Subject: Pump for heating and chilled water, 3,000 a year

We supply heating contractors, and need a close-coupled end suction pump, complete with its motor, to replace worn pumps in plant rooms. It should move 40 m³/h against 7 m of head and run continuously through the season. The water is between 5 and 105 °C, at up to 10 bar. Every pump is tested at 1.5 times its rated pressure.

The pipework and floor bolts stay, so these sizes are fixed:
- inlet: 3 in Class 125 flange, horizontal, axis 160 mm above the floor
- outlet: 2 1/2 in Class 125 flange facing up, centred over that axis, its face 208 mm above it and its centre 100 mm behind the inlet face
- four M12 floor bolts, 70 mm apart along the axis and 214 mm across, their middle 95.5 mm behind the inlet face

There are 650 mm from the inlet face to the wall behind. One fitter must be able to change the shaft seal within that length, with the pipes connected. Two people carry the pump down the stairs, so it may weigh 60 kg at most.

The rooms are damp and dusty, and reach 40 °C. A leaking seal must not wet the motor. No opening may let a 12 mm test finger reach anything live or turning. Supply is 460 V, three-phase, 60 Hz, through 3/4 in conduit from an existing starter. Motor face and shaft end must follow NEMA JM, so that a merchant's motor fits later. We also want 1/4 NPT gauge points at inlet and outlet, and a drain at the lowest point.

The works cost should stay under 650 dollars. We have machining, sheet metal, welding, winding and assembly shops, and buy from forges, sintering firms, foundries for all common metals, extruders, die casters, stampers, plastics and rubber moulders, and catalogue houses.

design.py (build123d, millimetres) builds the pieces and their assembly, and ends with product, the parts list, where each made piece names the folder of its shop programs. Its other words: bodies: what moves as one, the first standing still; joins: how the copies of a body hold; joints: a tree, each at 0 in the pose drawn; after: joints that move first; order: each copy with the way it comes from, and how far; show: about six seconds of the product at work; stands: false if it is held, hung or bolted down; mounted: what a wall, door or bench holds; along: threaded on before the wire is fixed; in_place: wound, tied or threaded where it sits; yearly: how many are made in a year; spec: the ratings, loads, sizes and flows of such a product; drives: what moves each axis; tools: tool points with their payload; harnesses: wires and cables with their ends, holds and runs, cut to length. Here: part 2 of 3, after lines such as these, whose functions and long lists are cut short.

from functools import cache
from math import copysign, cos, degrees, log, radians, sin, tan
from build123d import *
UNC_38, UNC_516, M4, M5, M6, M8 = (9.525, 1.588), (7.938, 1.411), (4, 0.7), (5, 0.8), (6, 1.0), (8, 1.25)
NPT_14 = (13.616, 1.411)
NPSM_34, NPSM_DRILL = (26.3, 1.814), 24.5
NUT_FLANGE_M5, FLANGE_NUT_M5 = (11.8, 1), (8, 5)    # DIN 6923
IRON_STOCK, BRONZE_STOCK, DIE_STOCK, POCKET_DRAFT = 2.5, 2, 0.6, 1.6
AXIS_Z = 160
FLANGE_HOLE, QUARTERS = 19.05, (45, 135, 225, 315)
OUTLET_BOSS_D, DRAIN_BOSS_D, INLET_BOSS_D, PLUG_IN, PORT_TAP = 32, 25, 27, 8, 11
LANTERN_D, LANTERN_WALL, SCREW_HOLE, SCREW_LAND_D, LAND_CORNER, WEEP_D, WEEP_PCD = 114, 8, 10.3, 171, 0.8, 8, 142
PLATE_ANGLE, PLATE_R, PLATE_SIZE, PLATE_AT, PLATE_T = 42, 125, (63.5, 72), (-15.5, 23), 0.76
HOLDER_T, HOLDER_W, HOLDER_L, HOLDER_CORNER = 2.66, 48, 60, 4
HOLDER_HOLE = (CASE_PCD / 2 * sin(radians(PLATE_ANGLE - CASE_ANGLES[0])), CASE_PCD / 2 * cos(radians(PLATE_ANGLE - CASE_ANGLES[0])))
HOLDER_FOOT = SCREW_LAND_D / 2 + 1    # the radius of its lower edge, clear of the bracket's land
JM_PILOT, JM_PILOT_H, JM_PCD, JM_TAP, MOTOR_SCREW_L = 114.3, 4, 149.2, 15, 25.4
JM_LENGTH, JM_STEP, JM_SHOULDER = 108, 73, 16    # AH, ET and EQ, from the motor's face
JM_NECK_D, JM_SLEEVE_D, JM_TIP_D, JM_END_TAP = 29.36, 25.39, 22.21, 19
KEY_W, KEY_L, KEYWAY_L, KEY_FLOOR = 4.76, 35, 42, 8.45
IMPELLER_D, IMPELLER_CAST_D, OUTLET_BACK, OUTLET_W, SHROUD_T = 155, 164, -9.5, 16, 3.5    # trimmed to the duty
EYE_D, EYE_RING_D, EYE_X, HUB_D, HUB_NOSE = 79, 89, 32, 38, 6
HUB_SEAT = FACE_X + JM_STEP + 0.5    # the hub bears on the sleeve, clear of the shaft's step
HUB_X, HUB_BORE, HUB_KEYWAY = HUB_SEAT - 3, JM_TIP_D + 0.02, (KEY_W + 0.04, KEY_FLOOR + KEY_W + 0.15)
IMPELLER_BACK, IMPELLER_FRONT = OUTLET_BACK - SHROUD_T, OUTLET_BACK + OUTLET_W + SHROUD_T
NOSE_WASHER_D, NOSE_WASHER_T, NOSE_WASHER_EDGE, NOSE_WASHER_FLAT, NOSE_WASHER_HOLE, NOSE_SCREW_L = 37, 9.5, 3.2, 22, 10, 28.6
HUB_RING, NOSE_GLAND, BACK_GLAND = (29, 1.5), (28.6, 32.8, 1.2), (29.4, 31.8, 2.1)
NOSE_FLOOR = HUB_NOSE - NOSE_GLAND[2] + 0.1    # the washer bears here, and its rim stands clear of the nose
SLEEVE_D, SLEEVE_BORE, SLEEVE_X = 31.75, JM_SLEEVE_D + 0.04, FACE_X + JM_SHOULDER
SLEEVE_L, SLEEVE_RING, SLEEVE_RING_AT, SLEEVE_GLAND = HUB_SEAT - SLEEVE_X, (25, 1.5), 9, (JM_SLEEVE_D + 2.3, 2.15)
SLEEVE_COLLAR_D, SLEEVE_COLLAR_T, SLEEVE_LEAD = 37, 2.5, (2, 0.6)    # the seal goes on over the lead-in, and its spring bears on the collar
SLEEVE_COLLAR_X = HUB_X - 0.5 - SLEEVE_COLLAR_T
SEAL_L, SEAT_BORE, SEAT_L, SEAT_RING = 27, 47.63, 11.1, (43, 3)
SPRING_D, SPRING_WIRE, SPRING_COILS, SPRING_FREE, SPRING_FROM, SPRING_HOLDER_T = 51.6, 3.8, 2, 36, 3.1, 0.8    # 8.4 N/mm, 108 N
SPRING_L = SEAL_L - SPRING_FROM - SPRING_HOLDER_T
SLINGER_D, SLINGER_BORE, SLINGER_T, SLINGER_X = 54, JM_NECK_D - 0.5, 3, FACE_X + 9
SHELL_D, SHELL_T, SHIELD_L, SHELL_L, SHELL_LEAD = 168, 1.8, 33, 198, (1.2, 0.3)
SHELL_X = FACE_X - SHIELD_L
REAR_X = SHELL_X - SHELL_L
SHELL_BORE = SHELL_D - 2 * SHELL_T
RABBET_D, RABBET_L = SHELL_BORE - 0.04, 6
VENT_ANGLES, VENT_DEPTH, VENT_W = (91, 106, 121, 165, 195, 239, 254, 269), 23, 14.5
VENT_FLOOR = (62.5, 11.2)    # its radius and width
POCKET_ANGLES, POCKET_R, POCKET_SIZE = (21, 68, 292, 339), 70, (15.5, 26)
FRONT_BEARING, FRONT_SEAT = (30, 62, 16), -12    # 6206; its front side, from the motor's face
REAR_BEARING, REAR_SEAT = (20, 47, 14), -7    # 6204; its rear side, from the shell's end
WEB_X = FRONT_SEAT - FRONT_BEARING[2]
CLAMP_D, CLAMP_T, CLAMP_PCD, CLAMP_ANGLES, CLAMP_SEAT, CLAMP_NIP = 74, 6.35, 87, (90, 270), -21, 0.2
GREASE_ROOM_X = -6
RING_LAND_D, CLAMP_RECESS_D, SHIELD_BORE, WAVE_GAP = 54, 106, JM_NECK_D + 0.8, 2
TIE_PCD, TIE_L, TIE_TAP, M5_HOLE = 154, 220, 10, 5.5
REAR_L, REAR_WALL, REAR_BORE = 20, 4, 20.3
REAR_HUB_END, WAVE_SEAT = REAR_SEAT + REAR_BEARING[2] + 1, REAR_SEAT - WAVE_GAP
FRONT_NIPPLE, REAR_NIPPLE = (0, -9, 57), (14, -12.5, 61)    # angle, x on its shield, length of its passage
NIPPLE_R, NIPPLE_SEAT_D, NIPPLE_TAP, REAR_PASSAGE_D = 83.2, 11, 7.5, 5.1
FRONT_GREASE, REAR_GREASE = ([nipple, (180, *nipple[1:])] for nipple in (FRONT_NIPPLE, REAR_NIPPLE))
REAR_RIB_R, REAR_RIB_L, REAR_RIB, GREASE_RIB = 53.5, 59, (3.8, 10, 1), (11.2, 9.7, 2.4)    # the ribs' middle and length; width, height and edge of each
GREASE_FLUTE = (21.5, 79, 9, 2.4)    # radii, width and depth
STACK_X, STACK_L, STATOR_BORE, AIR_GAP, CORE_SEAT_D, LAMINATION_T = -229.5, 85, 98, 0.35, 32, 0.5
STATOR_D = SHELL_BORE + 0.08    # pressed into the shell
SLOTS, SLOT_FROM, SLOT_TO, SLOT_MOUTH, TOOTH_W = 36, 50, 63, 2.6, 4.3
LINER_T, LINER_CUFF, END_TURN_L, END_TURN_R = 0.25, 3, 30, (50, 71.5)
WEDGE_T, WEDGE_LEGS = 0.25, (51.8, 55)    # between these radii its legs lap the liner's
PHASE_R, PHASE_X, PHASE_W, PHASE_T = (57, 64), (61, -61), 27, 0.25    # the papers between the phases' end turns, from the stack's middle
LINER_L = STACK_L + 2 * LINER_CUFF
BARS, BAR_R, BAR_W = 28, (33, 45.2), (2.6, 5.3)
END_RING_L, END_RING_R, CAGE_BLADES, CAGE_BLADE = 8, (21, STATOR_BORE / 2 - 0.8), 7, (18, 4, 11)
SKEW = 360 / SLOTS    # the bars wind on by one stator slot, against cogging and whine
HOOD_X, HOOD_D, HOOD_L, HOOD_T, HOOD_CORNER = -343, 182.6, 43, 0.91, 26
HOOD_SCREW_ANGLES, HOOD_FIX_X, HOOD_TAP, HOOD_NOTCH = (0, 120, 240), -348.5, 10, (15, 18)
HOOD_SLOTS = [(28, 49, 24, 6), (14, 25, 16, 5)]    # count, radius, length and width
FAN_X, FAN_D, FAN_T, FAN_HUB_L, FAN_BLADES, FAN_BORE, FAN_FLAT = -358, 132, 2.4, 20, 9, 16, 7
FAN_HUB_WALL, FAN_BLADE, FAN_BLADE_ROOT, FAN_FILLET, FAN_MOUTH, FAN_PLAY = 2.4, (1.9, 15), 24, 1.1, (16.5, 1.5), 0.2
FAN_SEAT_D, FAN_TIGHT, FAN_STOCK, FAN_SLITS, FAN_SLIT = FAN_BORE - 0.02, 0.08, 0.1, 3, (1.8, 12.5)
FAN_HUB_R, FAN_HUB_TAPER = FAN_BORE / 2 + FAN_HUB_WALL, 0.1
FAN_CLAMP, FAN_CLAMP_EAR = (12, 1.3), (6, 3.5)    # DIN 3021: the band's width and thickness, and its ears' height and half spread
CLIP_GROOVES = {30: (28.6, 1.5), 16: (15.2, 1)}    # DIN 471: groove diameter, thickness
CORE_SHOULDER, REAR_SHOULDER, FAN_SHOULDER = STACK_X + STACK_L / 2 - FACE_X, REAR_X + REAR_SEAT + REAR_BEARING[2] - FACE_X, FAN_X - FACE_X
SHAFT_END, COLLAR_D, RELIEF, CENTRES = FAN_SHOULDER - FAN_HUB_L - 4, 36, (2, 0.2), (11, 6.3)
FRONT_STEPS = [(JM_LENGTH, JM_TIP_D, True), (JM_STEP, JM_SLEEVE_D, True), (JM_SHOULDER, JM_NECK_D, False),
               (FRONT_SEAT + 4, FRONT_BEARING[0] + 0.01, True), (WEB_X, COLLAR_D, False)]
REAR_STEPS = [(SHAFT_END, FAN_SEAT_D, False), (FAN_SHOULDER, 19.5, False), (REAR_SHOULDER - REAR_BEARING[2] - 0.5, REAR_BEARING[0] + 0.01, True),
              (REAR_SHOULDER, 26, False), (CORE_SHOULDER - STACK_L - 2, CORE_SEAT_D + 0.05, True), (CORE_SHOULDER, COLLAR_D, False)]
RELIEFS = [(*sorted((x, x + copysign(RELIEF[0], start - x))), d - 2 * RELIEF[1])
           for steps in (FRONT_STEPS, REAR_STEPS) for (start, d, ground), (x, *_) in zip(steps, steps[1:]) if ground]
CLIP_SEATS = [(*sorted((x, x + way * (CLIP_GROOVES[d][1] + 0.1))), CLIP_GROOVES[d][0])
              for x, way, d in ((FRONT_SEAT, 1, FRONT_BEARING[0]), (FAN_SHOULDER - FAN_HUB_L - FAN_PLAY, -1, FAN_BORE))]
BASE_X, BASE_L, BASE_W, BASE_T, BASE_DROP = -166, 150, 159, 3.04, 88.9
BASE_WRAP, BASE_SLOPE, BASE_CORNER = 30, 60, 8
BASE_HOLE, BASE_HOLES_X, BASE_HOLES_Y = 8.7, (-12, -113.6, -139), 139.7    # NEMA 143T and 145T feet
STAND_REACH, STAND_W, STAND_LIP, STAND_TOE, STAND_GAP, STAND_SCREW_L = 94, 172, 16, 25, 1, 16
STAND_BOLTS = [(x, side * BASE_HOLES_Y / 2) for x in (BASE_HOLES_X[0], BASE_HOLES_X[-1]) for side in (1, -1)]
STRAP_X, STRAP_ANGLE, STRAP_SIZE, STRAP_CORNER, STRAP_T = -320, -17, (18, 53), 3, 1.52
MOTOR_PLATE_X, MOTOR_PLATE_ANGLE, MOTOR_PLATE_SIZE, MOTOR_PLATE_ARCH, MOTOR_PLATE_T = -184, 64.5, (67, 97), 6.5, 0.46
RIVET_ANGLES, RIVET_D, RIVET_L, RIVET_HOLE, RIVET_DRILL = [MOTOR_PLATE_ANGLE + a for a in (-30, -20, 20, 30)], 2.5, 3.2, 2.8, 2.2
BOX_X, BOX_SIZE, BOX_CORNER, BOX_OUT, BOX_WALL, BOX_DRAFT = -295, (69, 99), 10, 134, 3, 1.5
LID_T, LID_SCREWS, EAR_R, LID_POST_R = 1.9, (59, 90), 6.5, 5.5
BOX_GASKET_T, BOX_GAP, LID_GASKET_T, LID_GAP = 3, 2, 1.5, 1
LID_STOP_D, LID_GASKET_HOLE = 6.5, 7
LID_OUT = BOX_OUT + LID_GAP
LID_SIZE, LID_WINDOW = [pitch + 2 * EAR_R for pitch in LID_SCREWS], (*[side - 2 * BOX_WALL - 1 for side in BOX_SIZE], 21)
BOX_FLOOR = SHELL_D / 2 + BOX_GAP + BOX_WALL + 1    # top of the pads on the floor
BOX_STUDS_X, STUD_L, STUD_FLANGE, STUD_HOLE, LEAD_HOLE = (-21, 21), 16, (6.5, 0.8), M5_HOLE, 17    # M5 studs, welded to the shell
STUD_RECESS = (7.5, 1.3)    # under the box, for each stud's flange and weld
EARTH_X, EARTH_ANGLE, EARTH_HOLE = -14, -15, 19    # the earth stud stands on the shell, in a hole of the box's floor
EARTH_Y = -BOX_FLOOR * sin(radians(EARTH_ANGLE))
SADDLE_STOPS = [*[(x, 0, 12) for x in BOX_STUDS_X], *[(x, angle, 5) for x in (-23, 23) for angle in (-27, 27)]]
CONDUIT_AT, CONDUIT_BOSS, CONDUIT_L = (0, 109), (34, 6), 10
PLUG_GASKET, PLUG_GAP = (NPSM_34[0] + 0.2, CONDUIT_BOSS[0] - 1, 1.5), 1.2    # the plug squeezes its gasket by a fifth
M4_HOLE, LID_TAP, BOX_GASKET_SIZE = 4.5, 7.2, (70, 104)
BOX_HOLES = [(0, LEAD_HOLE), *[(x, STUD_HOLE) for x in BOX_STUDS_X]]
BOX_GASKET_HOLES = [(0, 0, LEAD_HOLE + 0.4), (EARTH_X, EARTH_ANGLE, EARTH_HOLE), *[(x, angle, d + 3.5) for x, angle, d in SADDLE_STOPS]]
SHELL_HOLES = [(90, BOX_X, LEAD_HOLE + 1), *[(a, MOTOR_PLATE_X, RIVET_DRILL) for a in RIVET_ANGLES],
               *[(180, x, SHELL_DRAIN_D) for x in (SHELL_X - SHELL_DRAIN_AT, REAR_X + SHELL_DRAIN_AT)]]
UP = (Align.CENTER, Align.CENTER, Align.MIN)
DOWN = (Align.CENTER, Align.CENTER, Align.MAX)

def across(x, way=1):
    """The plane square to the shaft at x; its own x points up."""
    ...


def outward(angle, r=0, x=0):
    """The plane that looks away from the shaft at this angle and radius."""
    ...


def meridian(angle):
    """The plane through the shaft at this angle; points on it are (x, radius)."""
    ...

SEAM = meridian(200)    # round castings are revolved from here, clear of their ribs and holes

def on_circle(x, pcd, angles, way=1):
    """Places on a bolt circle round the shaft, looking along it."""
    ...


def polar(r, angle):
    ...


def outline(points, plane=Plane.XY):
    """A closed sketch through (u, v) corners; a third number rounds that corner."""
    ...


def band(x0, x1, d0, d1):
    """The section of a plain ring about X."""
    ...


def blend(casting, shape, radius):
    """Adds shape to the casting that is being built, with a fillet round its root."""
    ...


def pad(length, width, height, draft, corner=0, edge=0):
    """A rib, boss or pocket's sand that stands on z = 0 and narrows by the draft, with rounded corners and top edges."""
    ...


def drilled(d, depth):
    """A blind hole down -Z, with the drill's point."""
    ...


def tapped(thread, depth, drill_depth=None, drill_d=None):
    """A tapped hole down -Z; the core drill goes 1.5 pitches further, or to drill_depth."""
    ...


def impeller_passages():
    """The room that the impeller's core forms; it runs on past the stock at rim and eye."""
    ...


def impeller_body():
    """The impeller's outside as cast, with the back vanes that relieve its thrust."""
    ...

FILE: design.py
def make_impeller():
    """Enclosed, with six vanes. Bore and keyway fit the NEMA JM shaft, and a recess at each end of the hub takes an O-ring."""
    rim, ring, bore = IMPELLER_D / 2, EYE_RING_D / 2, HUB_BORE / 2
    gland, socket = NOSE_GLAND[1] / 2, BACK_GLAND[1] / 2
    with BuildPart() as impeller:
        add(impeller_body())
        add(impeller_passages(), mode=Mode.SUBTRACT)
        revolve(outline([(HUB_X, socket + 0.4), (HUB_X, rim), (IMPELLER_FRONT, rim), (IMPELLER_FRONT + 2.7, ring, 7), (EYE_X - 0.8, ring), (EYE_X, ring - 0.8),
                         (EYE_X, HUB_D / 2 + 1), (HUB_NOSE, HUB_D / 2 + 1), (HUB_NOSE, gland), (NOSE_FLOOR, gland), (NOSE_FLOOR, bore),
                         (HUB_SEAT + 0.4, bore), (HUB_SEAT, bore + 0.4), (HUB_SEAT, socket), (HUB_X + 0.8, socket)]), Axis.X, mode=Mode.INTERSECT)
        with Locations((HUB_X, 0, 0)):
            Box(HUB_NOSE - HUB_X, *HUB_KEYWAY, align=(Align.MIN, Align.CENTER, Align.MIN), mode=Mode.SUBTRACT)
    return impeller.part


def make_impeller_washer():
    """x = 0 is the end of its spigot, which bears in the hub's recess, inside the O-ring."""
    hole, spigot, rim, gland = NOSE_WASHER_HOLE / 2, NOSE_GLAND[0] / 2, NOSE_WASHER_D / 2, NOSE_GLAND[2]
    with BuildPart() as washer:
        revolve(outline([(0, hole), (0, spigot), (gland, spigot), (gland, rim), (NOSE_WASHER_EDGE, rim), (NOSE_WASHER_T, NOSE_WASHER_FLAT / 2),
                         (NOSE_WASHER_T, hole)]), Axis.X)
    return washer.part


def make_sleeve():
    """Slips on the 1 in step of the JM shaft and carries the seal's head. One O-ring seals it on the shaft, and one in the impeller's hub."""
    bore, rim, collar, (gland, width), (lead, drop_r) = SLEEVE_BORE / 2, SLEEVE_D / 2, SLEEVE_COLLAR_D / 2, SLEEVE_GLAND, SLEEVE_LEAD
    neck, shoulder, back = BACK_GLAND[0] / 2, SLEEVE_L - BACK_GLAND[2], SLEEVE_COLLAR_X - SLEEVE_X
    with BuildPart() as sleeve:
        revolve(outline([(0, bore + 0.4), (0.4, bore), (SLEEVE_L, bore), (SLEEVE_L, neck), (shoulder, neck), (shoulder, rim - 0.1), (shoulder - 0.3, rim),
                         (back + SLEEVE_COLLAR_T, rim), (back + SLEEVE_COLLAR_T, collar), (back, collar), (back, rim), (lead, rim), (0, rim - drop_r)]), Axis.X)
        revolve(band(SLEEVE_RING_AT - width / 2, SLEEVE_RING_AT + width / 2, JM_SLEEVE_D, gland), Axis.X, mode=Mode.SUBTRACT)
    return sleeve.part


def make_slinger():
    with BuildPart() as slinger:
        revolve(band(0, SLINGER_T, SLINGER_BORE, SLINGER_D), Axis.X)
    return slinger.part


# The seal's parts, except the spring, have x = 0 in the plane of the running faces

def make_seal_seat():
    with BuildPart() as seat:
        revolve(band(-SEAT_L, 0, SLEEVE_D + 1.6, SEAT_BORE - 0.2), Axis.X)
        chamfer(seat.faces().sort_by(Axis.X)[0].outer_wire().edges(), 0.8)
        revolve(band(-SEAT_L / 2 - 2.1, -SEAT_L / 2 + 2.1, SEAT_RING[0], SEAT_BORE), Axis.X, mode=Mode.SUBTRACT)
    return seat.part


def make_seal_face():
    with BuildPart() as face:
        revolve(outline([(0, 17.2), (0, 20), (1.5, 21), (7, 21), (7, 16.6), (1.5, 16.6), (1.5, 17.2)]), Axis.X)
    return face.part


def make_seal_bellows():
    tail = SLEEVE_D / 2 - 0.2    # grips the sleeve
    with BuildPart() as bellows:
        revolve(outline([(7, 16.6), (7, 21), (9, 21), (9, 17.8), (10, 17.8), (12, 20.4), (14.5, 20.4), (14.5, 18.6), (21, 18.6), (21, tail),
                         (13.3, tail), (13.3, 19.2), (12.6, 19.2), (10.6, 16.6)]), Axis.X)
    return bellows.part


def make_seal_shell():
    with BuildPart() as shell:
        revolve(outline([(2.5, 21), (2.5, SPRING_D / 2 + 0.3), (SPRING_FROM, SPRING_D / 2 + 0.3), (SPRING_FROM, 21.6), (15.6, 21.6), (15.6, 20.1),
                         (20, 20.1), (20, 19.5), (15, 19.5), (15, 21), (9.6, 21), (9.6, 18.8), (9, 18.8), (9, 21)]), Axis.X)
    return shell.part


def make_seal_band():
    with BuildPart() as drive_band:
        revolve(band(14.5, 21, 37, 38.9), Axis.X)
    return drive_band.part


def make_seal_spring():
    with BuildPart() as spring:
        Cylinder(SPRING_D / 2, SPRING_L, align=UP)
        Cylinder(SPRING_D / 2 - SPRING_WIRE, SPRING_L, align=UP, mode=Mode.SUBTRACT)
    return spring.part


def make_spring_holder():
    lip, floor = SPRING_D / 2 + 0.2, SEAL_L - SPRING_HOLDER_T
    with BuildPart() as holder:
        revolve(outline([(SEAL_L, SLEEVE_D / 2 + 0.25), (SEAL_L, lip + SPRING_HOLDER_T, 1.2), (floor - 4, lip + SPRING_HOLDER_T), (floor - 4, lip),
                         (floor, lip), (floor, SLEEVE_D / 2 + 0.25)]), Axis.X)
    return holder.part


def make_plate_holder():
    """Hangs under one casing screw; z points away from the shaft and x = 0 lies on the bracket's back."""
    t = HOLDER_T
    with BuildPart() as holder:
        section = outline([(0, 0), (0, PLATE_R - t, t), (HOLDER_L, PLATE_R - t), (HOLDER_L, PLATE_R), (-t, PLATE_R, 2 * t), (-t, 0)], Plane.XZ)
        extrude(section, HOLDER_W, dir=(0, 1, 0))
        with Locations(across(0)):
            Cylinder(HOLDER_FOOT, 4 * t, mode=Mode.SUBTRACT, rotation=(0, 0, 180))
        fillet(holder.edges().filter_by(Axis.X).sort_by(Axis.Z)[:2] + holder.edges().filter_by(Axis.Z).group_by(Axis.X)[-1], HOLDER_CORNER)
        with Locations(Plane.YZ), Locations(HOLDER_HOLE):
            Cylinder(SCREW_HOLE / 2, 4 * t, mode=Mode.SUBTRACT)
    return holder.part


def make_pump_plate():
    with BuildPart() as plate:
        with BuildSketch():
            RectangleRounded(*PLATE_SIZE, 4)
        extrude(amount=PLATE_T)
    return plate.part


# ================================================================ motor: what turns

def shaft_contour(steps, stock=0):
    """The (x, radius) corners from one end of the shaft up to its collar; each step has a lead-in, and the ground ones may have stock."""
    way, points, below = copysign(1, steps[1][0] - steps[0][0]), [], 0
    for x, d, ground in steps:
        lead, more = min(0.5, d / 2 - below), stock * ground
        points += [(x, points[-1][1])] if points and lead == 0.5 else []
        points += [(x, d / 2 - lead), (x + way * (lead + more), d / 2 + more)]
        below = d / 2
    return points


def make_shaft():
    """x = 0 is the motor's face. The end is NEMA JM; the seats take a 6206 and a 6204."""
    with BuildPart() as shaft:
        revolve(outline([(JM_LENGTH, 0), *shaft_contour(FRONT_STEPS), *shaft_contour(REAR_STEPS)[::-1], (SHAFT_END, 0)]), Axis.X)
        for start, end, d in RELIEFS + CLIP_SEATS:
            revolve(band(start, end, d, COLLAR_D), Axis.X, mode=Mode.SUBTRACT)
        with BuildSketch(Plane.XY.offset(KEY_FLOOR)), Locations((JM_LENGTH, 0)):
            SlotOverall(2 * KEYWAY_L, KEY_W)
        extrude(amount=10, mode=Mode.SUBTRACT)
        with Locations((FAN_SHOULDER, 0, FAN_FLAT)):
            Box(FAN_SHOULDER - SHAFT_END, FAN_BORE, 5, align=(Align.MAX, Align.CENTER, Align.MIN), mode=Mode.SUBTRACT)
        with Locations(across(JM_LENGTH)):
            add(tapped(UNC_38, JM_END_TAP), mode=Mode.SUBTRACT)
        for end, d in zip((across(JM_LENGTH), across(SHAFT_END, -1)), CENTRES):    # 60 degree centres
            with Locations(end):
                Cone(0, d / 2, d / 2 / tan(radians(30)), align=DOWN, mode=Mode.SUBTRACT)
    return shaft.part


def drop(r0, w0, r1, w1, round_root=True):
    """A slot along +u from radius r0 to r1, w0 and w1 wide, with a round outer end."""
    with BuildSketch() as slot:
        with BuildLine():
            Line((r0, -w0 / 2), (r1, -w1 / 2))
            TangentArc((r1, -w1 / 2), (r1, w1 / 2), tangent=(r1 - r0, (w0 - w1) / 2))
            Line((r1, w1 / 2), (r0, w0 / 2))
            if round_root:
                ThreePointArc((r0, w0 / 2), (r0 - w0 / 2, 0), (r0, -w0 / 2))
            else:
                Line((r0, w0 / 2), (r0, -w0 / 2))
        make_face()
    return slot.sketch


@cache
def rotor_bars():
    bar = Solid.extrude_linear_with_rotation(drop(BAR_R[0], BAR_W[0], BAR_R[1], BAR_W[1]).face(), (0, 0, 0), (0, 0, STACK_L), SKEW)
    return [across(-STACK_L / 2) * (place * bar) for place in PolarLocations(0, BARS, -SKEW / 2)]


def make_rotor_core(stock=0):
    with BuildPart() as core:
        revolve(band(-STACK_L / 2, STACK_L / 2, CORE_SEAT_D - 2 * stock, STATOR_BORE - 2 * AIR_GAP + 2 * stock), Axis.X)
        add(rotor_bars(), mode=Mode.SUBTRACT)
    return core.part


@cache
def end_rings():
    """They short the bars, carry blades that stir the air, and are drilled between these to balance the rotor."""
    face, (inner, outer) = STACK_L / 2, END_RING_R
    back = face + END_RING_L
    with BuildPart() as ring:
        revolve(outline([(face, inner), (back, inner + 0.45, 1), (back, outer - 0.25, 1), (face, outer)]), Axis.X)
        for place in PolarLocations((inner + outer) / 2, CAGE_BLADES, 180 / CAGE_BLADES):
            blend(ring, across(back - 1) * (place * pad(*CAGE_BLADE, 2.5, 0.8)), 1)
    return [ring.part, ring.part.mirror(Plane.YZ)]


def make_cage():
    """Cast in the rotor core."""
    with BuildPart() as cage:
        add([*rotor_bars(), *end_rings()])
    return cage.part


def fan_bore(stock=0):
    """It is tight on the shaft and on the flat that drives it."""
    with BuildSketch() as bore:
        Circle((FAN_SEAT_D - FAN_TIGHT) / 2 - stock)
        split(bisect_by=Plane.YZ.offset(FAN_FLAT - FAN_TIGHT / 2 - stock), keep=Keep.BOTTOM)
    return across(-FAN_HUB_L) * bore.sketch


@cache
def fan_moulding():
    """x = 0 bears on the shaft's shoulder. The bore is moulded small, with draft."""
    hub, rim = FAN_HUB_R, FAN_D / 2
    (thickness, height), root = FAN_BLADE, FAN_BLADE_ROOT
    with BuildPart() as blade:    # tall toward the rim, and a low rib from there to the hub
        add(Pos((hub - 1 + rim - 2) / 2, 0) * pad(rim - 1 - hub, thickness, height, 1))
        extrude(outline([(hub - 2, 5), (root - 4, 5, 3), (root, height + 1), (hub - 2, height + 1)], Plane.XZ), thickness, both=True, mode=Mode.SUBTRACT)
    with BuildPart() as fan:
        revolve(outline([(0, 0), (0, rim), (-FAN_T, rim - 0.05), (-FAN_T, hub + FAN_HUB_TAPER, 1.3), (-FAN_HUB_L, hub - FAN_HUB_TAPER),
                         (-FAN_HUB_L, 0)]), Axis.X)
        for place in PolarLocations(0, FAN_BLADES, 180 / FAN_BLADES):
            blend(fan, across(1 - FAN_T, -1) * (place * blade.part), FAN_FILLET)
        extrude(fan_bore(FAN_STOCK), FAN_HUB_L, taper=0.6, mode=Mode.SUBTRACT)
        with Locations(across(-FAN_HUB_L)), PolarLocations(FAN_BORE / 2 + FAN_HUB_WALL / 2, FAN_SLITS, 180 / FAN_SLITS):
            add(pad(2 * FAN_HUB_WALL, *FAN_SLIT, 1, edge=0.5), mode=Mode.SUBTRACT)
    return fan.part


def make_fan():
    """The bore's mouth is drilled round, which takes the gate out and leads the shaft in; a broach then sizes the bore straight."""
    with BuildPart() as fan:
        add(fan_moulding())
        with Locations(across(0)):
            add(drilled(*FAN_MOUTH), mode=Mode.SUBTRACT)
        extrude(fan_bore(), FAN_HUB_L, mode=Mode.SUBTRACT)
    return fan.part


# ================================================================ motor: what stands

def slot_width(r):
    """Between two teeth of even width, at this radius."""
    return 2 * r * tan(radians(180 / SLOTS)) - TOOTH_W


def stator_slot(inset=0.0, start=SLOT_FROM):
    """A slot, less inset at its walls."""
    return drop(start, slot_width(start) - 2 * inset, SLOT_TO, slot_width(SLOT_TO) - 2 * inset, round_root=False)


def make_stator_core(stock=0):
    with BuildPart() as core:
        with BuildSketch(across(0)):
            Circle(STATOR_D / 2 + stock)
            Circle(STATOR_BORE / 2, mode=Mode.SUBTRACT)
            with PolarLocations(0, SLOTS):
                add(stator_slot(), mode=Mode.SUBTRACT)
            with PolarLocations(SLOT_FROM - 0.5, SLOTS):
                Rectangle(3, SLOT_MOUTH, mode=Mode.SUBTRACT)
            with PolarLocations(TIE_PCD / 2 + 5, 4, QUARTERS[0]):    # the through bolts pass here
                SlotCenterToCenter(10, 6.5, mode=Mode.SUBTRACT)
        extrude(amount=STACK_L / 2, both=True)
    return core.part


def make_slot_liner():
    with BuildPart() as liner:
        with BuildSketch(across(0)):
            add(stator_slot())
            add(stator_slot(LINER_T), mode=Mode.SUBTRACT)
        extrude(amount=LINER_L / 2, both=True)
    return liner.part


def wedge_trough(inset=0.0):
    """The room in the liner's mouth, round toward the bore and as far up as the wedge's legs go, less inset at its walls."""
    low, high = ((r, slot_width(r) - 2 * (LINER_T + inset)) for r in WEDGE_LEGS)
    return drop(*high, *low, round_root=False)


def make_slot_wedge():
    """A channel inside the liner's legs, which shuts the slot."""
    with BuildPart() as wedge:
        extrude(across(0) * wedge_trough(), LINER_L / 2, both=True)
        extrude(across(0) * wedge_trough(WEDGE_T), LINER_L / 2, both=True, mode=Mode.SUBTRACT)
    return wedge.part


def make_phase_paper(r):
    """A strip that is laid round between two phases' end turns; its lap is left out."""
    with BuildPart() as paper:
        revolve(band(-PHASE_W / 2, PHASE_W / 2, 2 * r, 2 * (r + PHASE_T)), Axis.X)
    return paper.part


def make_winding():
    """All three phases, as the room that they fill."""
    near, far, (inner, outer) = STACK_L / 2 + LINER_CUFF, STACK_L / 2 + END_TURN_L, END_TURN_R
    side = stator_slot(LINER_T, WEDGE_LEGS[1]) + wedge_trough(WEDGE_T)
    with BuildPart() as winding:
        with BuildSketch(across(0)), PolarLocations(0, SLOTS):
            add(side)
        extrude(amount=near, both=True)
        for way in (1, -1):
            turns = [(near, inner), (far, inner + 2, 7), (far, outer, 7), (near + 6, outer, 4), (near, outer - 4)]
            revolve(outline([(way * x, *rest) for x, *rest in turns]), Axis.X)
        add([Pos(x, 0, 0) * make_phase_paper(r) for x in PHASE_X for r in PHASE_R], mode=Mode.SUBTRACT)
    return winding.part


def make_shell():
    """x = 0 is its front end; both ends have a lead-in for stator and shields."""
    r, bore, (lead, flare) = SHELL_D / 2, SHELL_BORE / 2, SHELL_LEAD
    with BuildPart() as shell:
        revolve(outline([(-lead, bore), (0, bore + flare), (0, r), (-SHELL_L, r), (-SHELL_L, bore + flare), (lead - SHELL_L, bore)],
                        meridian(STRAP_ANGLE)), Axis.X)
        for angle, x, d in SHELL_HOLES:
            with Locations(outward(angle, r, x - SHELL_X)):
                Cylinder(d / 2, 10, mode=Mode.SUBTRACT)
    return shell.part


def on_shell(size, thickness, corner=0):
    """A flat rectangle (along the shaft, round it) as it lies on the shell, with z through its middle."""
    half = degrees(size[1] / (SHELL_D + thickness))
    with BuildPart() as patch:
        revolve(meridian(-half) * band(-size[0] / 2, size[0] / 2, SHELL_D, SHELL_D + 2 * thickness), Axis.X, 2 * half)
        if corner:
            fillet([e for e in patch.edges().filter_by(GeomType.LINE) if abs(e.length - thickness) < 0.01], corner)
    return patch.part


def make_seam_strap():
    return on_shell(STRAP_SIZE, STRAP_T, STRAP_CORNER)


def foot_section():
    """A saddle lies on the shell, and two shoulders step down to the soles."""
    t, r, wrap, slope = BASE_T, SHELL_D / 2, BASE_WRAP, BASE_SLOPE
    crest = polar(r + 2 * t, wrap - 90)    # the middle of the shoulder's bend
    fall = (crest[1] + 2 * t * cos(radians(slope)) - t * (1 - cos(radians(slope))) + BASE_DROP - t) / sin(radians(slope))
    with BuildSketch() as section:
        with BuildLine():
            saddle = JernArc((0, -r), (1, 0), r, wrap)
            shoulder = JernArc(saddle @ 1, saddle % 1, 2 * t, -wrap - slope)
            flank = PolarLine(shoulder @ 1, fall, -slope)
            heel = JernArc(flank @ 1, flank % 1, t, slope)
            sole = Line(heel @ 1, (BASE_W / 2, t - BASE_DROP))
            edge = Line(sole @ 1, (BASE_W / 2, -BASE_DROP))
            under = Line(edge @ 1, ((heel @ 1).X, -BASE_DROP))
            heel = JernArc(under @ 1, under % 1, 2 * t, -slope)
            flank = PolarLine(heel @ 1, fall, 180 - slope)
            shoulder = JernArc(flank @ 1, flank % 1, t, wrap + slope)
            RadiusArc(shoulder @ 1, (0, -r - t), r + t)
            mirror(about=Plane.YZ)
        make_face()
    return section.sketch


def make_motor_foot():
    """x = 0 is its front edge."""
    with BuildPart() as foot:
        extrude(Plane.YZ * foot_section(), BASE_L, dir=(-1, 0, 0))
        fillet([e for e in foot.edges().filter_by(Axis.Z) if abs(e.center().Y) > BASE_W / 2 - 0.1], BASE_CORNER)
        with Locations(*[(x, side * BASE_HOLES_Y / 2, -BASE_DROP) for x in BASE_HOLES_X for side in (1, -1)]):
            Cylinder(BASE_HOLE / 2, BASE_T, align=UP, mode=Mode.SUBTRACT)
    return foot.part


def make_motor_stand():
    """x = 0 is the motor foot's front edge, and z = 0 its underside. Ahead of the foot only the two sides go on, clear of valve and drains."""
    t, side, h = BASE_T, STAND_W / 2, AXIS_Z - BASE_DROP - STAND_GAP
    lip = side - STAND_LIP
    section = [(-side, 0, 2 * t), (side, 0, 2 * t), (side, -h, 2 * t), (lip, -h), (lip, t - h), (side - t, t - h, t), (side - t, -t, t),
               (t - side, -t, t), (t - side, t - h, t), (-lip, t - h), (-lip, -h), (-side, -h, 2 * t)]
    with BuildPart() as stand:
        extrude(outline(section, Plane.YZ.offset(STAND_REACH)), STAND_REACH + BASE_L, dir=(-1, 0, 0))
        extrude(outline([(0, 1), (0, -10, 3), (STAND_REACH + 1, STAND_TOE - h), (STAND_REACH + 1, 1)], Plane.XZ), side + 1,
                both=True, mode=Mode.SUBTRACT)
        with Locations(*[(x, y, 0) for x, y in STAND_BOLTS]):
            Cylinder(BASE_HOLE / 2, 3 * t, mode=Mode.SUBTRACT)
    return stand.part


def motor_plate_blank():
    """In the flat; top and bottom are arched."""
    half, crown = MOTOR_PLATE_SIZE[0] / 2, MOTOR_PLATE_SIZE[1] / 2
    corner = crown - MOTOR_PLATE_ARCH
    with BuildSketch() as blank:
        with BuildLine():
            ThreePointArc((-half, corner), (0, crown), (half, corner))
            Line((half, corner), (half, -corner))
            ThreePointArc((half, -corner), (0, -crown), (-half, -corner))
            Line((-half, -corner), (-half, corner))
        make_face()
        fillet(blank.vertices(), 4)
    return blank.sketch


def make_motor_plate():
    """Wrapped on the shell, with z through its middle."""
    (w, h), r = MOTOR_PLATE_SIZE, SHELL_D / 2
    arch = h / 2 - MOTOR_PLATE_ARCH / 2
    with BuildPart() as plate:
        add(on_shell((w, h + 2), MOTOR_PLATE_T))
        for side in (1, -1):
            with BuildSketch(outward(-side * degrees(arch / (r + MOTOR_PLATE_T / 2)), r - 3)):
                Rectangle(w + 4, 4 * MOTOR_PLATE_ARCH)
                add(Pos(0, -side * arch) * motor_plate_blank(), mode=Mode.SUBTRACT)
            extrude(amount=6, mode=Mode.SUBTRACT)
        with Locations(*[outward(a - MOTOR_PLATE_ANGLE, r) for a in RIVET_ANGLES]):
            Cylinder(RIVET_HOLE / 2, 4, mode=Mode.SUBTRACT)
    return plate.part


def vent_pocket():
    """The sand of a pocket that is open to the drive shield's face and rim; u points away from the shaft."""
    rim, depth, (floor, width) = SHELL_D / 2 + 8, VENT_DEPTH + IRON_STOCK + 1, VENT_FLOOR
    with BuildPart() as sand:
        extrude(outline([(floor, -width / 2), (rim, -VENT_W / 2 - 1.2), (rim, VENT_W / 2 + 1.2), (floor, width / 2)]), depth, taper=POCKET_DRAFT)
        fillet([e for e in sand.edges() if e.bounding_box().max.Z > depth / 2], 2)
    return sand.part


@cache
def drive_shield_casting():
    """Hub and rim on a web, lightened by pockets: open to the outside in the lower half, shut in the upper."""
    s, floor, web, end = IRON_STOCK, CLAMP_SEAT + 2, WEB_X - IRON_STOCK, -SHIELD_L - RABBET_L - IRON_STOCK
    r, pilot, bore, land, hole = SHELL_D / 2 + s, JM_PILOT / 2 + s, FRONT_BEARING[1] / 2 - s, RING_LAND_D / 2 - s, SHIELD_BORE / 2 - s
    with BuildPart() as shield:
        revolve(outline([(1, hole - 0.3), (1, 36.5, 2), (floor, 37.2, 3), (floor, 50, 3), (JM_PILOT_H + s, 51), (JM_PILOT_H + s, pilot),
                         (s, pilot + 0.2, 2), (s, r - 0.3), (-VENT_DEPTH, r + 0.6), (end, r - 0.3), (end, 76.5), (web, 76, 3),
                         (web, bore, 2), (FRONT_SEAT - s, bore - 0.5, 2), (FRONT_SEAT - s + 1, land, 2),
                         (GREASE_ROOM_X - s, land - 0.3, 2), (GREASE_ROOM_X - s, hole, 2)], SEAM), Axis.X)
        # the ribs that carry the grease passages, and the through bolts' bosses
        for angle, *_ in FRONT_GREASE:
            blend(shield, across(floor - 2) * (Rot(0, 0, angle) * Pos(44, 0) * pad(22, 14, -floor - 1.5, POCKET_DRAFT, edge=2.5)), 2)
        for place in PolarLocations(TIE_PCD / 2 - 0.5, 4, QUARTERS[0]):
            add(across(web + 1, -1) * (place * pad(14, 14, web + 1 - end, POCKET_DRAFT, 6)))
        mouth = across(s + 1, -1)
        with Locations(*[mouth.location * Rot(0, 0, -angle) for angle in VENT_ANGLES]):
            add(vent_pocket(), mode=Mode.SUBTRACT)
        with Locations(*[mouth.location * Rot(0, 0, angle) * Pos(POCKET_R, 0) for angle in POCKET_ANGLES]):
            add(pad(*POCKET_SIZE, VENT_DEPTH + s + 1, POCKET_DRAFT, 6, 2), mode=Mode.SUBTRACT)
    return shield.part


def make_drive_shield():
    """x = 0 is the NEMA JM face with its pilot and four 3/8-16 holes; the 6206 stands a little proud of the hub, for the clamp to nip."""
    r, pilot, rabbet, bore = SHELL_D / 2, JM_PILOT / 2, RABBET_D / 2, FRONT_BEARING[1] / 2 + 0.005
    end, hub, hole, land = -SHIELD_L - RABBET_L, WEB_X + CLAMP_NIP, SHIELD_BORE / 2, RING_LAND_D / 2
    with BuildPart() as shield:
        add(drive_shield_casting())
        revolve(outline([(JM_PILOT_H, hole), (JM_PILOT_H, pilot - 0.5), (JM_PILOT_H - 0.5, pilot), (0, pilot), (0, r, 0.5), (-SHIELD_L, r), (-SHIELD_L, rabbet),
                         (end + 1, rabbet), (end, rabbet - 0.5), (end, CLAMP_RECESS_D / 2), (hub, CLAMP_RECESS_D / 2), (hub, bore + 0.5), (hub + 0.5, bore),
                         (FRONT_SEAT, bore), (FRONT_SEAT, land), (GREASE_ROOM_X, land), (GREASE_ROOM_X, hole)], SEAM),
                Axis.X, mode=Mode.INTERSECT)
        with Locations(*on_circle(end, TIE_PCD, QUARTERS, -1)):
            add(tapped(M5, TIE_TAP), mode=Mode.SUBTRACT)
        with Locations(*on_circle(0, JM_PCD, QUARTERS)):
            add(tapped(UNC_38, JM_TAP), mode=Mode.SUBTRACT)
        with Locations(*on_circle(CLAMP_SEAT, CLAMP_PCD, CLAMP_ANGLES)):
            Cylinder(M5_HOLE / 2, CLAMP_SEAT - WEB_X, align=DOWN, mode=Mode.SUBTRACT)
            Cylinder(NIPPLE_SEAT_D / 2, 4, align=UP, mode=Mode.SUBTRACT)
        for angle, x, length in FRONT_GREASE:
            with Locations(outward(angle, NIPPLE_R, x)):
                add(tapped(M6, NIPPLE_TAP, length), mode=Mode.SUBTRACT)
                Cylinder(NIPPLE_SEAT_D / 2, 3, align=UP, mode=Mode.SUBTRACT)
    return shield.part


def clamp_blank():
    with BuildSketch() as blank:
        Circle(CLAMP_D / 2)
        SlotCenterToCenter(CLAMP_PCD, 15, rotation=CLAMP_ANGLES[0])
        fillet([v for v in blank.vertices() if abs(Vector(v).length - CLAMP_D / 2) < 0.01 and abs(v.Y) > 1], 6)
        Circle(RING_LAND_D / 2, mode=Mode.SUBTRACT)
    return blank.sketch


def make_bearing_clamp():
    """Presses the 6206's outer ring into the drive shield."""
    with BuildPart() as clamp:
        extrude(across(0, -1) * clamp_blank(), CLAMP_T)
        with Locations(*on_circle(0, CLAMP_PCD, CLAMP_ANGLES)):
            Cylinder(M5[0] / 2, CLAMP_T, align=DOWN, mode=Mode.SUBTRACT)
    return clamp.part


def hood_lugs():
    """Three lugs for the hood, from the shell's end back, before their fronts are sloped."""
    hood, rim = HOOD_D / 2 - HOOD_T - 0.05, HOOD_X - REAR_X
    with BuildPart() as lugs:
        with Locations(*[across(DIE_STOCK, -1).location * Rot(0, 0, -angle) * Pos(SHELL_D / 2 + 2.5, 0) for angle in HOOD_SCREW_ANGLES]):
            add(pad(11, 10.6, REAR_L + DIE_STOCK, 1.5))
        lean = tan(radians(1.1))
        revolve(outline([(1, 0), (1, hood + (1 - rim) * lean), (-REAR_L, hood - (REAR_L + rim) * lean, 2), (-REAR_L, 0)], SEAM),
                Axis.X, mode=Mode.INTERSECT)
    return lugs.solids()

def grease_flutes():
    """Flutes in the rear shield's back keep the grease ribs and the hub's root thin."""
    inner, outer, width, depth = GREASE_FLUTE
    flute = Pos((inner + outer) / 2, 0) * pad(outer - inner, width, depth + 1, 10, 1.5, 1)
    return [across(-REAR_L - 1) * (Rot(0, 0, angle) * flute) for angle, *_ in REAR_GREASE]


@cache
def rear_shield_casting():
    """A dish with a hub, ribs and the through bolts' bosses inside."""
    s, floor, top = DIE_STOCK, REAR_WALL - REAR_L, RABBET_L + DIE_STOCK
    r, rabbet, bore, hole = SHELL_D / 2, RABBET_D / 2 + s, REAR_BEARING[1] / 2 - s, REAR_BORE / 2 - s
    with BuildPart() as lugs:
        add(hood_lugs())
        revolve(outline([(0, r - 0.3), (HOOD_X - REAR_X, HOOD_D / 2 - HOOD_T), (HOOD_X - REAR_X, HOOD_D), (2, HOOD_D), (2, r - 0.3)], SEAM),
                Axis.X, mode=Mode.SUBTRACT)
    with BuildPart() as shield:
        revolve(outline([(-REAR_L, hole - 0.2), (-REAR_L, r - 0.5, 1.2), (s, r), (s, rabbet + 0.1), (top, rabbet - 0.1), (top, 79.6), (floor, 78.7, 2),
                         (floor, 27.6, 1.2), (REAR_HUB_END, 26.8, 1), (REAR_HUB_END, bore + 0.2), (WAVE_SEAT + s, bore - 0.5, 0.8), (WAVE_SEAT + s, 21.1),
                         (floor, 20.8, 1), (floor, hole + 0.1)], SEAM), Axis.X)
        inside = across(floor - 1)
        # the thick ribs carry the grease passages, with 2.5 of wall or more all round
        for angle, width, height, edge in [*[(a, *REAR_RIB) for a in QUARTERS], *[(a, *GREASE_RIB) for a, *_ in REAR_GREASE]]:
            blend(shield, inside * (Rot(0, 0, angle) * Pos(REAR_RIB_R, 0) * pad(REAR_RIB_L, width, height, 3.2, edge=edge)), 1.2)
        for place in PolarLocations(TIE_PCD / 2 - 0.5, 4, QUARTERS[0]):
            add(inside * (place * pad(11.4, 11.4, 1 - floor, 2.5, 4.5)))
        add(lugs.solids())
        with Locations(*[across(top, -1).location * Rot(0, 0, -angle) * Pos(77.5, 0) for angle in HOOD_SCREW_ANGLES]):    # the lugs are cored from inside
            add(pad(10, 8.4, top - floor - 0.5, 1.2, 2.5, 1), mode=Mode.SUBTRACT)
        for angle, x, _ in REAR_GREASE:    # a flat for nipple or valve, and a slot for the grease in the bearing's shoulder
            slot = Rot(0, 0, -angle) * Pos(19.9, 0) * pad(5, 7, WAVE_SEAT + s + 0.5 - floor, 2, 1.5, 0.8)
            add(across(WAVE_SEAT + s + 1, -1) * slot, mode=Mode.SUBTRACT)
            with BuildSketch(outward(angle, NIPPLE_R, -REAR_L)):
                SlotCenterToCenter(2 * (REAR_L + x), NIPPLE_SEAT_D)
            extrude(amount=2, mode=Mode.SUBTRACT)
        add(grease_flutes(), mode=Mode.SUBTRACT)
    return shield.part


def make_rear_shield():
    """x = 0 bears on the shell's end; the hub takes the 6204 and its wave washer, and three lugs carry the hood."""
    rabbet, bore, hole, hood = RABBET_D / 2, REAR_BEARING[1] / 2 + 0.01, REAR_BORE / 2, HOOD_D / 2 - HOOD_T
    with BuildPart() as shield:
        add(rear_shield_casting())
        revolve(outline([(0, HOOD_D), (0, rabbet), (RABBET_L - 1, rabbet), (RABBET_L, rabbet - 0.5), (RABBET_L, 70), (REAR_HUB_END + 0.5, 70),
                         (REAR_HUB_END + 0.5, bore + 1), (REAR_HUB_END - 0.5, bore), (WAVE_SEAT, bore), (WAVE_SEAT, hole),
                         (-REAR_L - 1, hole), (-REAR_L - 1, HOOD_D)], SEAM), Axis.X, mode=Mode.INTERSECT)
        with Locations(*on_circle(-REAR_L, TIE_PCD, QUARTERS)):
            Cylinder(M5_HOLE / 2, REAR_L + RABBET_L, align=UP, mode=Mode.SUBTRACT)
        with Locations(*[outward(a, hood, HOOD_FIX_X - REAR_X) for a in HOOD_SCREW_ANGLES]):
            add(tapped(M5, HOOD_TAP), mode=Mode.SUBTRACT)
        for angle, x, length in REAR_GREASE:
            with Locations(outward(angle, NIPPLE_R, x)):
                add(tapped(M6, NIPPLE_TAP, length, REAR_PASSAGE_D), mode=Mode.SUBTRACT)
    return shield.part


def make_hood():
    """x = 0 is its rim."""
    r, t, fix = HOOD_D / 2, HOOD_T, HOOD_FIX_X - HOOD_X
    with BuildPart() as hood:
        revolve(outline([(0, r), (-HOOD_L, r, HOOD_CORNER), (-HOOD_L, 0), (t - HOOD_L, 0), (t - HOOD_L, r - t, HOOD_CORNER - t), (0, r - t)],
                        meridian(180)), Axis.X)
        with BuildSketch(across(-HOOD_L)):    # the air inlet
            for count, radius, *size in HOOD_SLOTS:
                with PolarLocations(radius, count):
                    SlotOverall(*size)
        extrude(amount=t, mode=Mode.SUBTRACT)
        with BuildSketch(Plane.XY), Locations((0, outward(REAR_NIPPLE[0], r).origin.Y)):    # room for the grease gun
            SlotOverall(2 * HOOD_NOTCH[0], HOOD_NOTCH[1])
        extrude(amount=r, mode=Mode.SUBTRACT)
        with Locations(*[outward(a, r, fix) for a in HOOD_SCREW_ANGLES]):
            Cylinder(M5_HOLE / 2, 6, mode=Mode.SUBTRACT)
    return hood.part


# ================================================================ terminal box: z points away from the shaft, which lies on x

CONDUIT_PLANE = Plane((CONDUIT_AT[0], -BOX_SIZE[1] / 2 - CONDUIT_BOSS[1], CONDUIT_AT[1]), x_dir=(1, 0, 0), z_dir=(0, -1, 0))


@cache
def box_casting():
    """Its floor is a saddle for the shell."""
    saddle, (w, h), top = SHELL_D + 2 * BOX_GAP, BOX_SIZE, LID_OUT + DIE_STOCK
    mouth, depth, lean = Plane((0, 0, top), x_dir=(1, 0, 0), z_dir=(0, 0, -1)), 70, tan(radians(BOX_DRAFT))
    with BuildPart() as room:
        add(mouth * pad(w - 2 * BOX_WALL, h - 2 * BOX_WALL, depth, BOX_DRAFT))
        with Locations((0, 0, top)), PolarLocations(LID_SCREWS[0] / 2, 2), GridLocations(0, LID_SCREWS[1], 1, 2):    # corner posts for the lid's screws
            Cone(LID_POST_R + depth * lean, LID_POST_R, depth, align=DOWN, mode=Mode.SUBTRACT)
        fillet([e for e in room.edges() if e.bounding_box().size.Z > 20], 3)
        revolve(band(-w, w, 0, saddle + 2 * BOX_WALL), Axis.X, mode=Mode.SUBTRACT)
        fillet([e for e in room.edges() if e.bounding_box().max.Z < BOX_FLOOR], 1.2)
        for x, d in BOX_HOLES:    # pads for the grommet and the nuts
            with Locations((x, 0, BOX_FLOOR)):
                Cone(d / 2 + 4.8, d / 2 + 3.6, 4, align=DOWN, mode=Mode.SUBTRACT)
    with BuildPart() as box:
        add(mouth * pad(w, h, depth, BOX_DRAFT, BOX_CORNER))
        with Locations((0, 0, top)), GridLocations(*LID_SCREWS, 2, 2):
            Cone(EAR_R - 4.5, EAR_R + 0.5, top - BOX_OUT + 14, align=DOWN)
        with Locations(CONDUIT_PLANE):
            Cone(CONDUIT_BOSS[0] / 2 + 0.3, CONDUIT_BOSS[0] / 2, CONDUIT_L, align=DOWN)
        fillet(box.edges(Select.NEW), 1.2)
        revolve(band(-w, w, 0, saddle), Axis.X, mode=Mode.SUBTRACT)
        for x, angle, d in SADDLE_STOPS:
            blend(box, Pos(outward(angle, (SHELL_D + BOX_GAP) / 2, x).origin) * Cone(d / 2 - 0.2, d / 2 + 0.2, 8, mode=Mode.PRIVATE), 0.4)
        revolve(band(-w, w, 0, SHELL_D), Axis.X, mode=Mode.SUBTRACT)
        with Locations(*[(x, 0, SHELL_D / 2 + STUD_RECESS[1]) for x in BOX_STUDS_X]):
            Cone(STUD_RECESS[0] / 2 + 0.3, STUD_RECESS[0] / 2, 2, align=DOWN, mode=Mode.SUBTRACT)
        add(room.part, mode=Mode.SUBTRACT)
    return box.part


def make_terminal_box():
    with BuildPart() as box:
        add(box_casting())
        split(bisect_by=Plane.XY.offset(BOX_OUT), keep=Keep.BOTTOM)
        with Locations((0, 0, LID_OUT)), GridLocations(*LID_SCREWS, 2, 2):
            Cylinder(LID_STOP_D / 2, LID_GAP, align=DOWN)
            add(tapped(M4, LID_TAP), mode=Mode.SUBTRACT)
        for x, y, d in [*[(x, 0, d) for x, d in BOX_HOLES], (EARTH_X, EARTH_Y, EARTH_HOLE)]:
            with Locations((x, y, BOX_FLOOR)):
                Cylinder(d / 2, 15, align=DOWN, mode=Mode.SUBTRACT)
        with Locations(CONDUIT_PLANE):
            Cylinder(NPSM_34[0] / 2, CONDUIT_L + 1, align=DOWN, mode=Mode.SUBTRACT)
    return box.part


def make_box_gasket():
    """Both gaskets are drawn at their free thickness, into what squeezes them."""
    with BuildPart() as gasket:
        add(on_shell(BOX_GASKET_SIZE, BOX_GASKET_T, BOX_CORNER))
        for x, angle, d in BOX_GASKET_HOLES:
            with Locations(outward(angle, SHELL_D / 2, x)):
                Cylinder(d / 2, 10, mode=Mode.SUBTRACT)
    return gasket.part


def lid_outline(hole=M4_HOLE):
    with BuildSketch() as lid:
        RectangleRounded(*LID_SIZE, EAR_R)
        with GridLocations(*LID_SCREWS, 2, 2):
            Circle(hole / 2, mode=Mode.SUBTRACT)
    return lid.sketch


def make_lid_gasket():
    with BuildPart() as gasket:
        with BuildSketch():
            add(lid_outline(LID_GASKET_HOLE))
            RectangleRounded(*LID_WINDOW, mode=Mode.SUBTRACT)
        extrude(amount=LID_GASKET_T)
    return gasket.part


def make_box_lid():
    with BuildPart() as lid:
        extrude(lid_outline(), LID_T)
    return lid.part


# ================================================================ bought parts; a screw bears on z = 0 and points to -z

def hex_prism(flats, height):
    with BuildPart() as head:
        with BuildSketch():
            RegularPolygon(flats / 2, 6, major_radius=False)
        extrude(amount=height)
        r, land = flats / 2, 0.1 * flats
        revolve(outline([(0, 0), (r + land, 0), (r + land, height - 0.6 * land), (r - 0.02, height), (0, height)], Plane.XZ), Axis.Z, mode=Mode.INTERSECT)
    return head.part


def shank(d, length):
    with BuildPart() as rod:
        Cylinder(d / 2, length, align=DOWN)
        chamfer(rod.edges().sort_by(Axis.Z)[0], d / 12)
    return rod.part


def make_hex_screw(d, length, flats, head):
    with BuildPart() as screw:
        add([hex_prism(flats, head), shank(d, length)])
    return screw.part


def make_pan_screw(d, length, head_d, head):
    with BuildPart() as screw:
        revolve(outline([(0, 0), (head_d / 2, 0), (head_d / 2, head, 0.6 * head), (0, head)], Plane.XZ), Axis.Z)
        add(shank(d, length))
        with BuildSketch(Plane.XY.offset(head)):
            Rectangle(d, d / 5)
            Rectangle(d / 5, d)
        extrude(amount=-0.6 * head, mode=Mode.SUBTRACT)
    return screw.part


def make_socket_screw(d, length, head_d, key):
    with BuildPart() as screw:
        Cylinder(head_d / 2, d, align=UP)
        add(shank(d, length))
        with BuildSketch(Plane.XY.offset(d)):
            RegularPolygon(key / 2, 6, major_radius=False)
        extrude(amount=-0.55 * d, mode=Mode.SUBTRACT)
    return screw.part


def make_ring(bore, outside, width):
    with BuildPart() as ring:
        Cylinder(outside / 2, width, align=UP)
        Cylinder(bore / 2, width, align=UP, mode=Mode.SUBTRACT)
    return ring.part


def make_bearing(bore, outside, width):
    """Its inner ring with the row of balls, drawn as one bead, and its outer ring with the shield."""
    ball, land, gap = 0.3 * (outside - bore), bore + 0.32 * (outside - bore), 0.2
    with BuildPart() as inner:
        add(make_ring(bore, land, width))
        fillet(inner.edges().filter_by(GeomType.CIRCLE).group_by(SortBy.RADIUS)[0], 1)
        with Locations((0, 0, width / 2)):
            Torus((bore + outside) / 4, ball / 2)
    with BuildPart() as outer:
        add(make_ring(land + 2 * gap, outside, width))
        fillet(outer.edges().filter_by(GeomType.CIRCLE).group_by(SortBy.RADIUS)[-1], 1)
        with Locations((0, 0, width / 2)):
            Torus((bore + outside) / 4, (ball + gap) / 2, mode=Mode.SUBTRACT)
    return inner.part, outer.part


def make_o_ring(bore, cord):
    with BuildPart() as ring:
        Torus((bore + cord) / 2, cord / 2)
    return ring.part


def make_circlip(shaft_d):
    groove, t = CLIP_GROOVES[shaft_d]
    r, lug = groove / 2, 1.3 + shaft_d / 25
    with BuildPart() as clip:
        with BuildSketch():
            with Locations((0.6, 0)):
                Circle(r + 0.9 + shaft_d / 15)
            with Locations((-r - lug + 0.3, 0)), GridLocations(0, 2 * lug + 0.6, 1, 2):
                Circle(lug)
                Circle(lug / 2.6, mode=Mode.SUBTRACT)
            Circle(r, mode=Mode.SUBTRACT)
            Rectangle(shaft_d, 1, align=(Align.MAX, Align.CENTER), mode=Mode.SUBTRACT)
        extrude(amount=t)
    return clip.part


def make_fan_clamp():
    """A spring band, drawn a little into the hub that it squeezes. Its tongue passes through its forked end, and each has an ear for the pliers."""
    (width, t), (height, spread) = FAN_CLAMP, FAN_CLAMP_EAR
    low = FAN_HUB_R - FAN_HUB_TAPER - 0.02
    high = low + 2 * FAN_HUB_TAPER * width / (FAN_HUB_L - FAN_T)
    strips = [(1, width / 8, width / 4), (-1, width / 2, 0.4 * width), (1, 7 * width / 8, width / 4)]    # the way each points, its middle and its width
    with BuildPart() as clamp:
        revolve(outline([(-low, 0), (-low - t, 0), (-high - t, width), (-high, width)], Plane.XZ), Axis.Z)
        with BuildSketch(Plane.YZ):
            Rectangle(4 * spread, width, align=(Align.CENTER, Align.MIN))
            for way, z, w in strips:
                with Locations((-way * spread, z)):
                    Rectangle(4 * spread, w, mode=Mode.SUBTRACT)
        extrude(amount=2 * high, mode=Mode.SUBTRACT)
        for way, z, w in strips:
            with Locations((high, way * (spread - t / 2), z)):
                Box(height, t, w, align=(Align.MIN, Align.CENTER, Align.CENTER))
    return clamp.part


def make_wave_washer():
    low, high, t = -0.1, WAVE_GAP + 0.1, 0.4
    with BuildPart() as washer:
        with BuildSketch(Plane.XZ):
            with BuildLine():
                ThreePointArc((-23.3, low), (0, high - t), (23.3, low))
                ThreePointArc((-23.3, low + t), (0, high), (23.3, low + t))
                Line((-23.3, low), (-23.3, low + t))
                Line((23.3, low), (23.3, low + t))
            make_face()
        extrude(amount=24, both=True)
        with BuildSketch():
            Circle(23.2)
            Circle(20, mode=Mode.SUBTRACT)
        extrude(amount=4, both=True, mode=Mode.INTERSECT)
    return washer.part


def make_key():
    with BuildPart() as key:
        Box(KEY_L, KEY_W, KEY_W, align=(Align.MIN, Align.CENTER, Align.MIN))
    return key.part


def make_pipe_plug():
    """It goes in with PTFE sealant. Its taper thread is drawn and listed straight, like the port's."""
    with BuildPart() as plug:
        with Locations((0, 0, 8)):
            add(shank(NPT_14[0], PLUG_IN + 8))
            with BuildSketch(Plane.XY.offset(8)):
                RectangleRounded(9.5, 9.5, 1)
        extrude(amount=10)
    return plug.part


def make_conduit_plug():
    with BuildPart() as plug:
        revolve(outline([(0, 0), (PLUG_GASKET[1] / 2, 0), (PLUG_GASKET[1] / 2, 4, 1.5), (0, 4)], Plane.XZ), Axis.Z)
        add(shank(NPSM_34[0], CONDUIT_L))
        with Locations((0, 0, 4)):
            Box(18, 2, 2.5, align=DOWN, mode=Mode.SUBTRACT)
    return plug.part


def make_grease_nipple():
    with BuildPart() as nipple:
        add([hex_prism(7, 3.5), shank(M6[0], 5.5)])
        revolve(outline([(0, 3.5), (2.6, 3.5), (2.2, 6.5, 1.5), (3.5, 9.2, 2), (2, 12), (0, 12)], Plane.XZ), Axis.Z)
    return nipple.part


def make_grease_relief():
    with BuildPart() as valve:
        add([hex_prism(7, 3.5), shank(M6[0], 5.5)])
        Cylinder(2.5, 5.5, align=UP)
    return valve.part


def make_weld_stud():
    """It stands on z = 0."""
    with BuildPart() as stud:
        Cylinder(STUD_FLANGE[0] / 2, STUD_FLANGE[1], align=UP)
        add(shank(M5[0], STUD_L), rotation=(180, 0, 0))
    return stud.part


def make_nut(d, flats, height):
    with BuildPart() as nut:
        add(hex_prism(flats, height))
        Cylinder(d / 2, height, align=UP, mode=Mode.SUBTRACT)
    return nut.part


def make_flange_nut():
    """The teeth under its flange are left off."""
    (d, edge), bore = NUT_FLANGE_M5, M5[0] / 2
    with BuildPart() as nut:
        add(make_nut(M5[0], *FLANGE_NUT_M5))
        revolve(outline([(bore, 0), (d / 2, 0), (d / 2, edge), (bore, 2.2 * edge)], Plane.XZ), Axis.Z)
    return nut.part


def make_drive_screw():
    with BuildPart() as screw:
        revolve(outline([(0, -RIVET_L), (RIVET_D / 2, -RIVET_L), (RIVET_D / 2, 0), (2.2, 0), (2.2, 1.6, 1.5), (0, 1.6)], Plane.XZ), Axis.Z)
    return screw.part
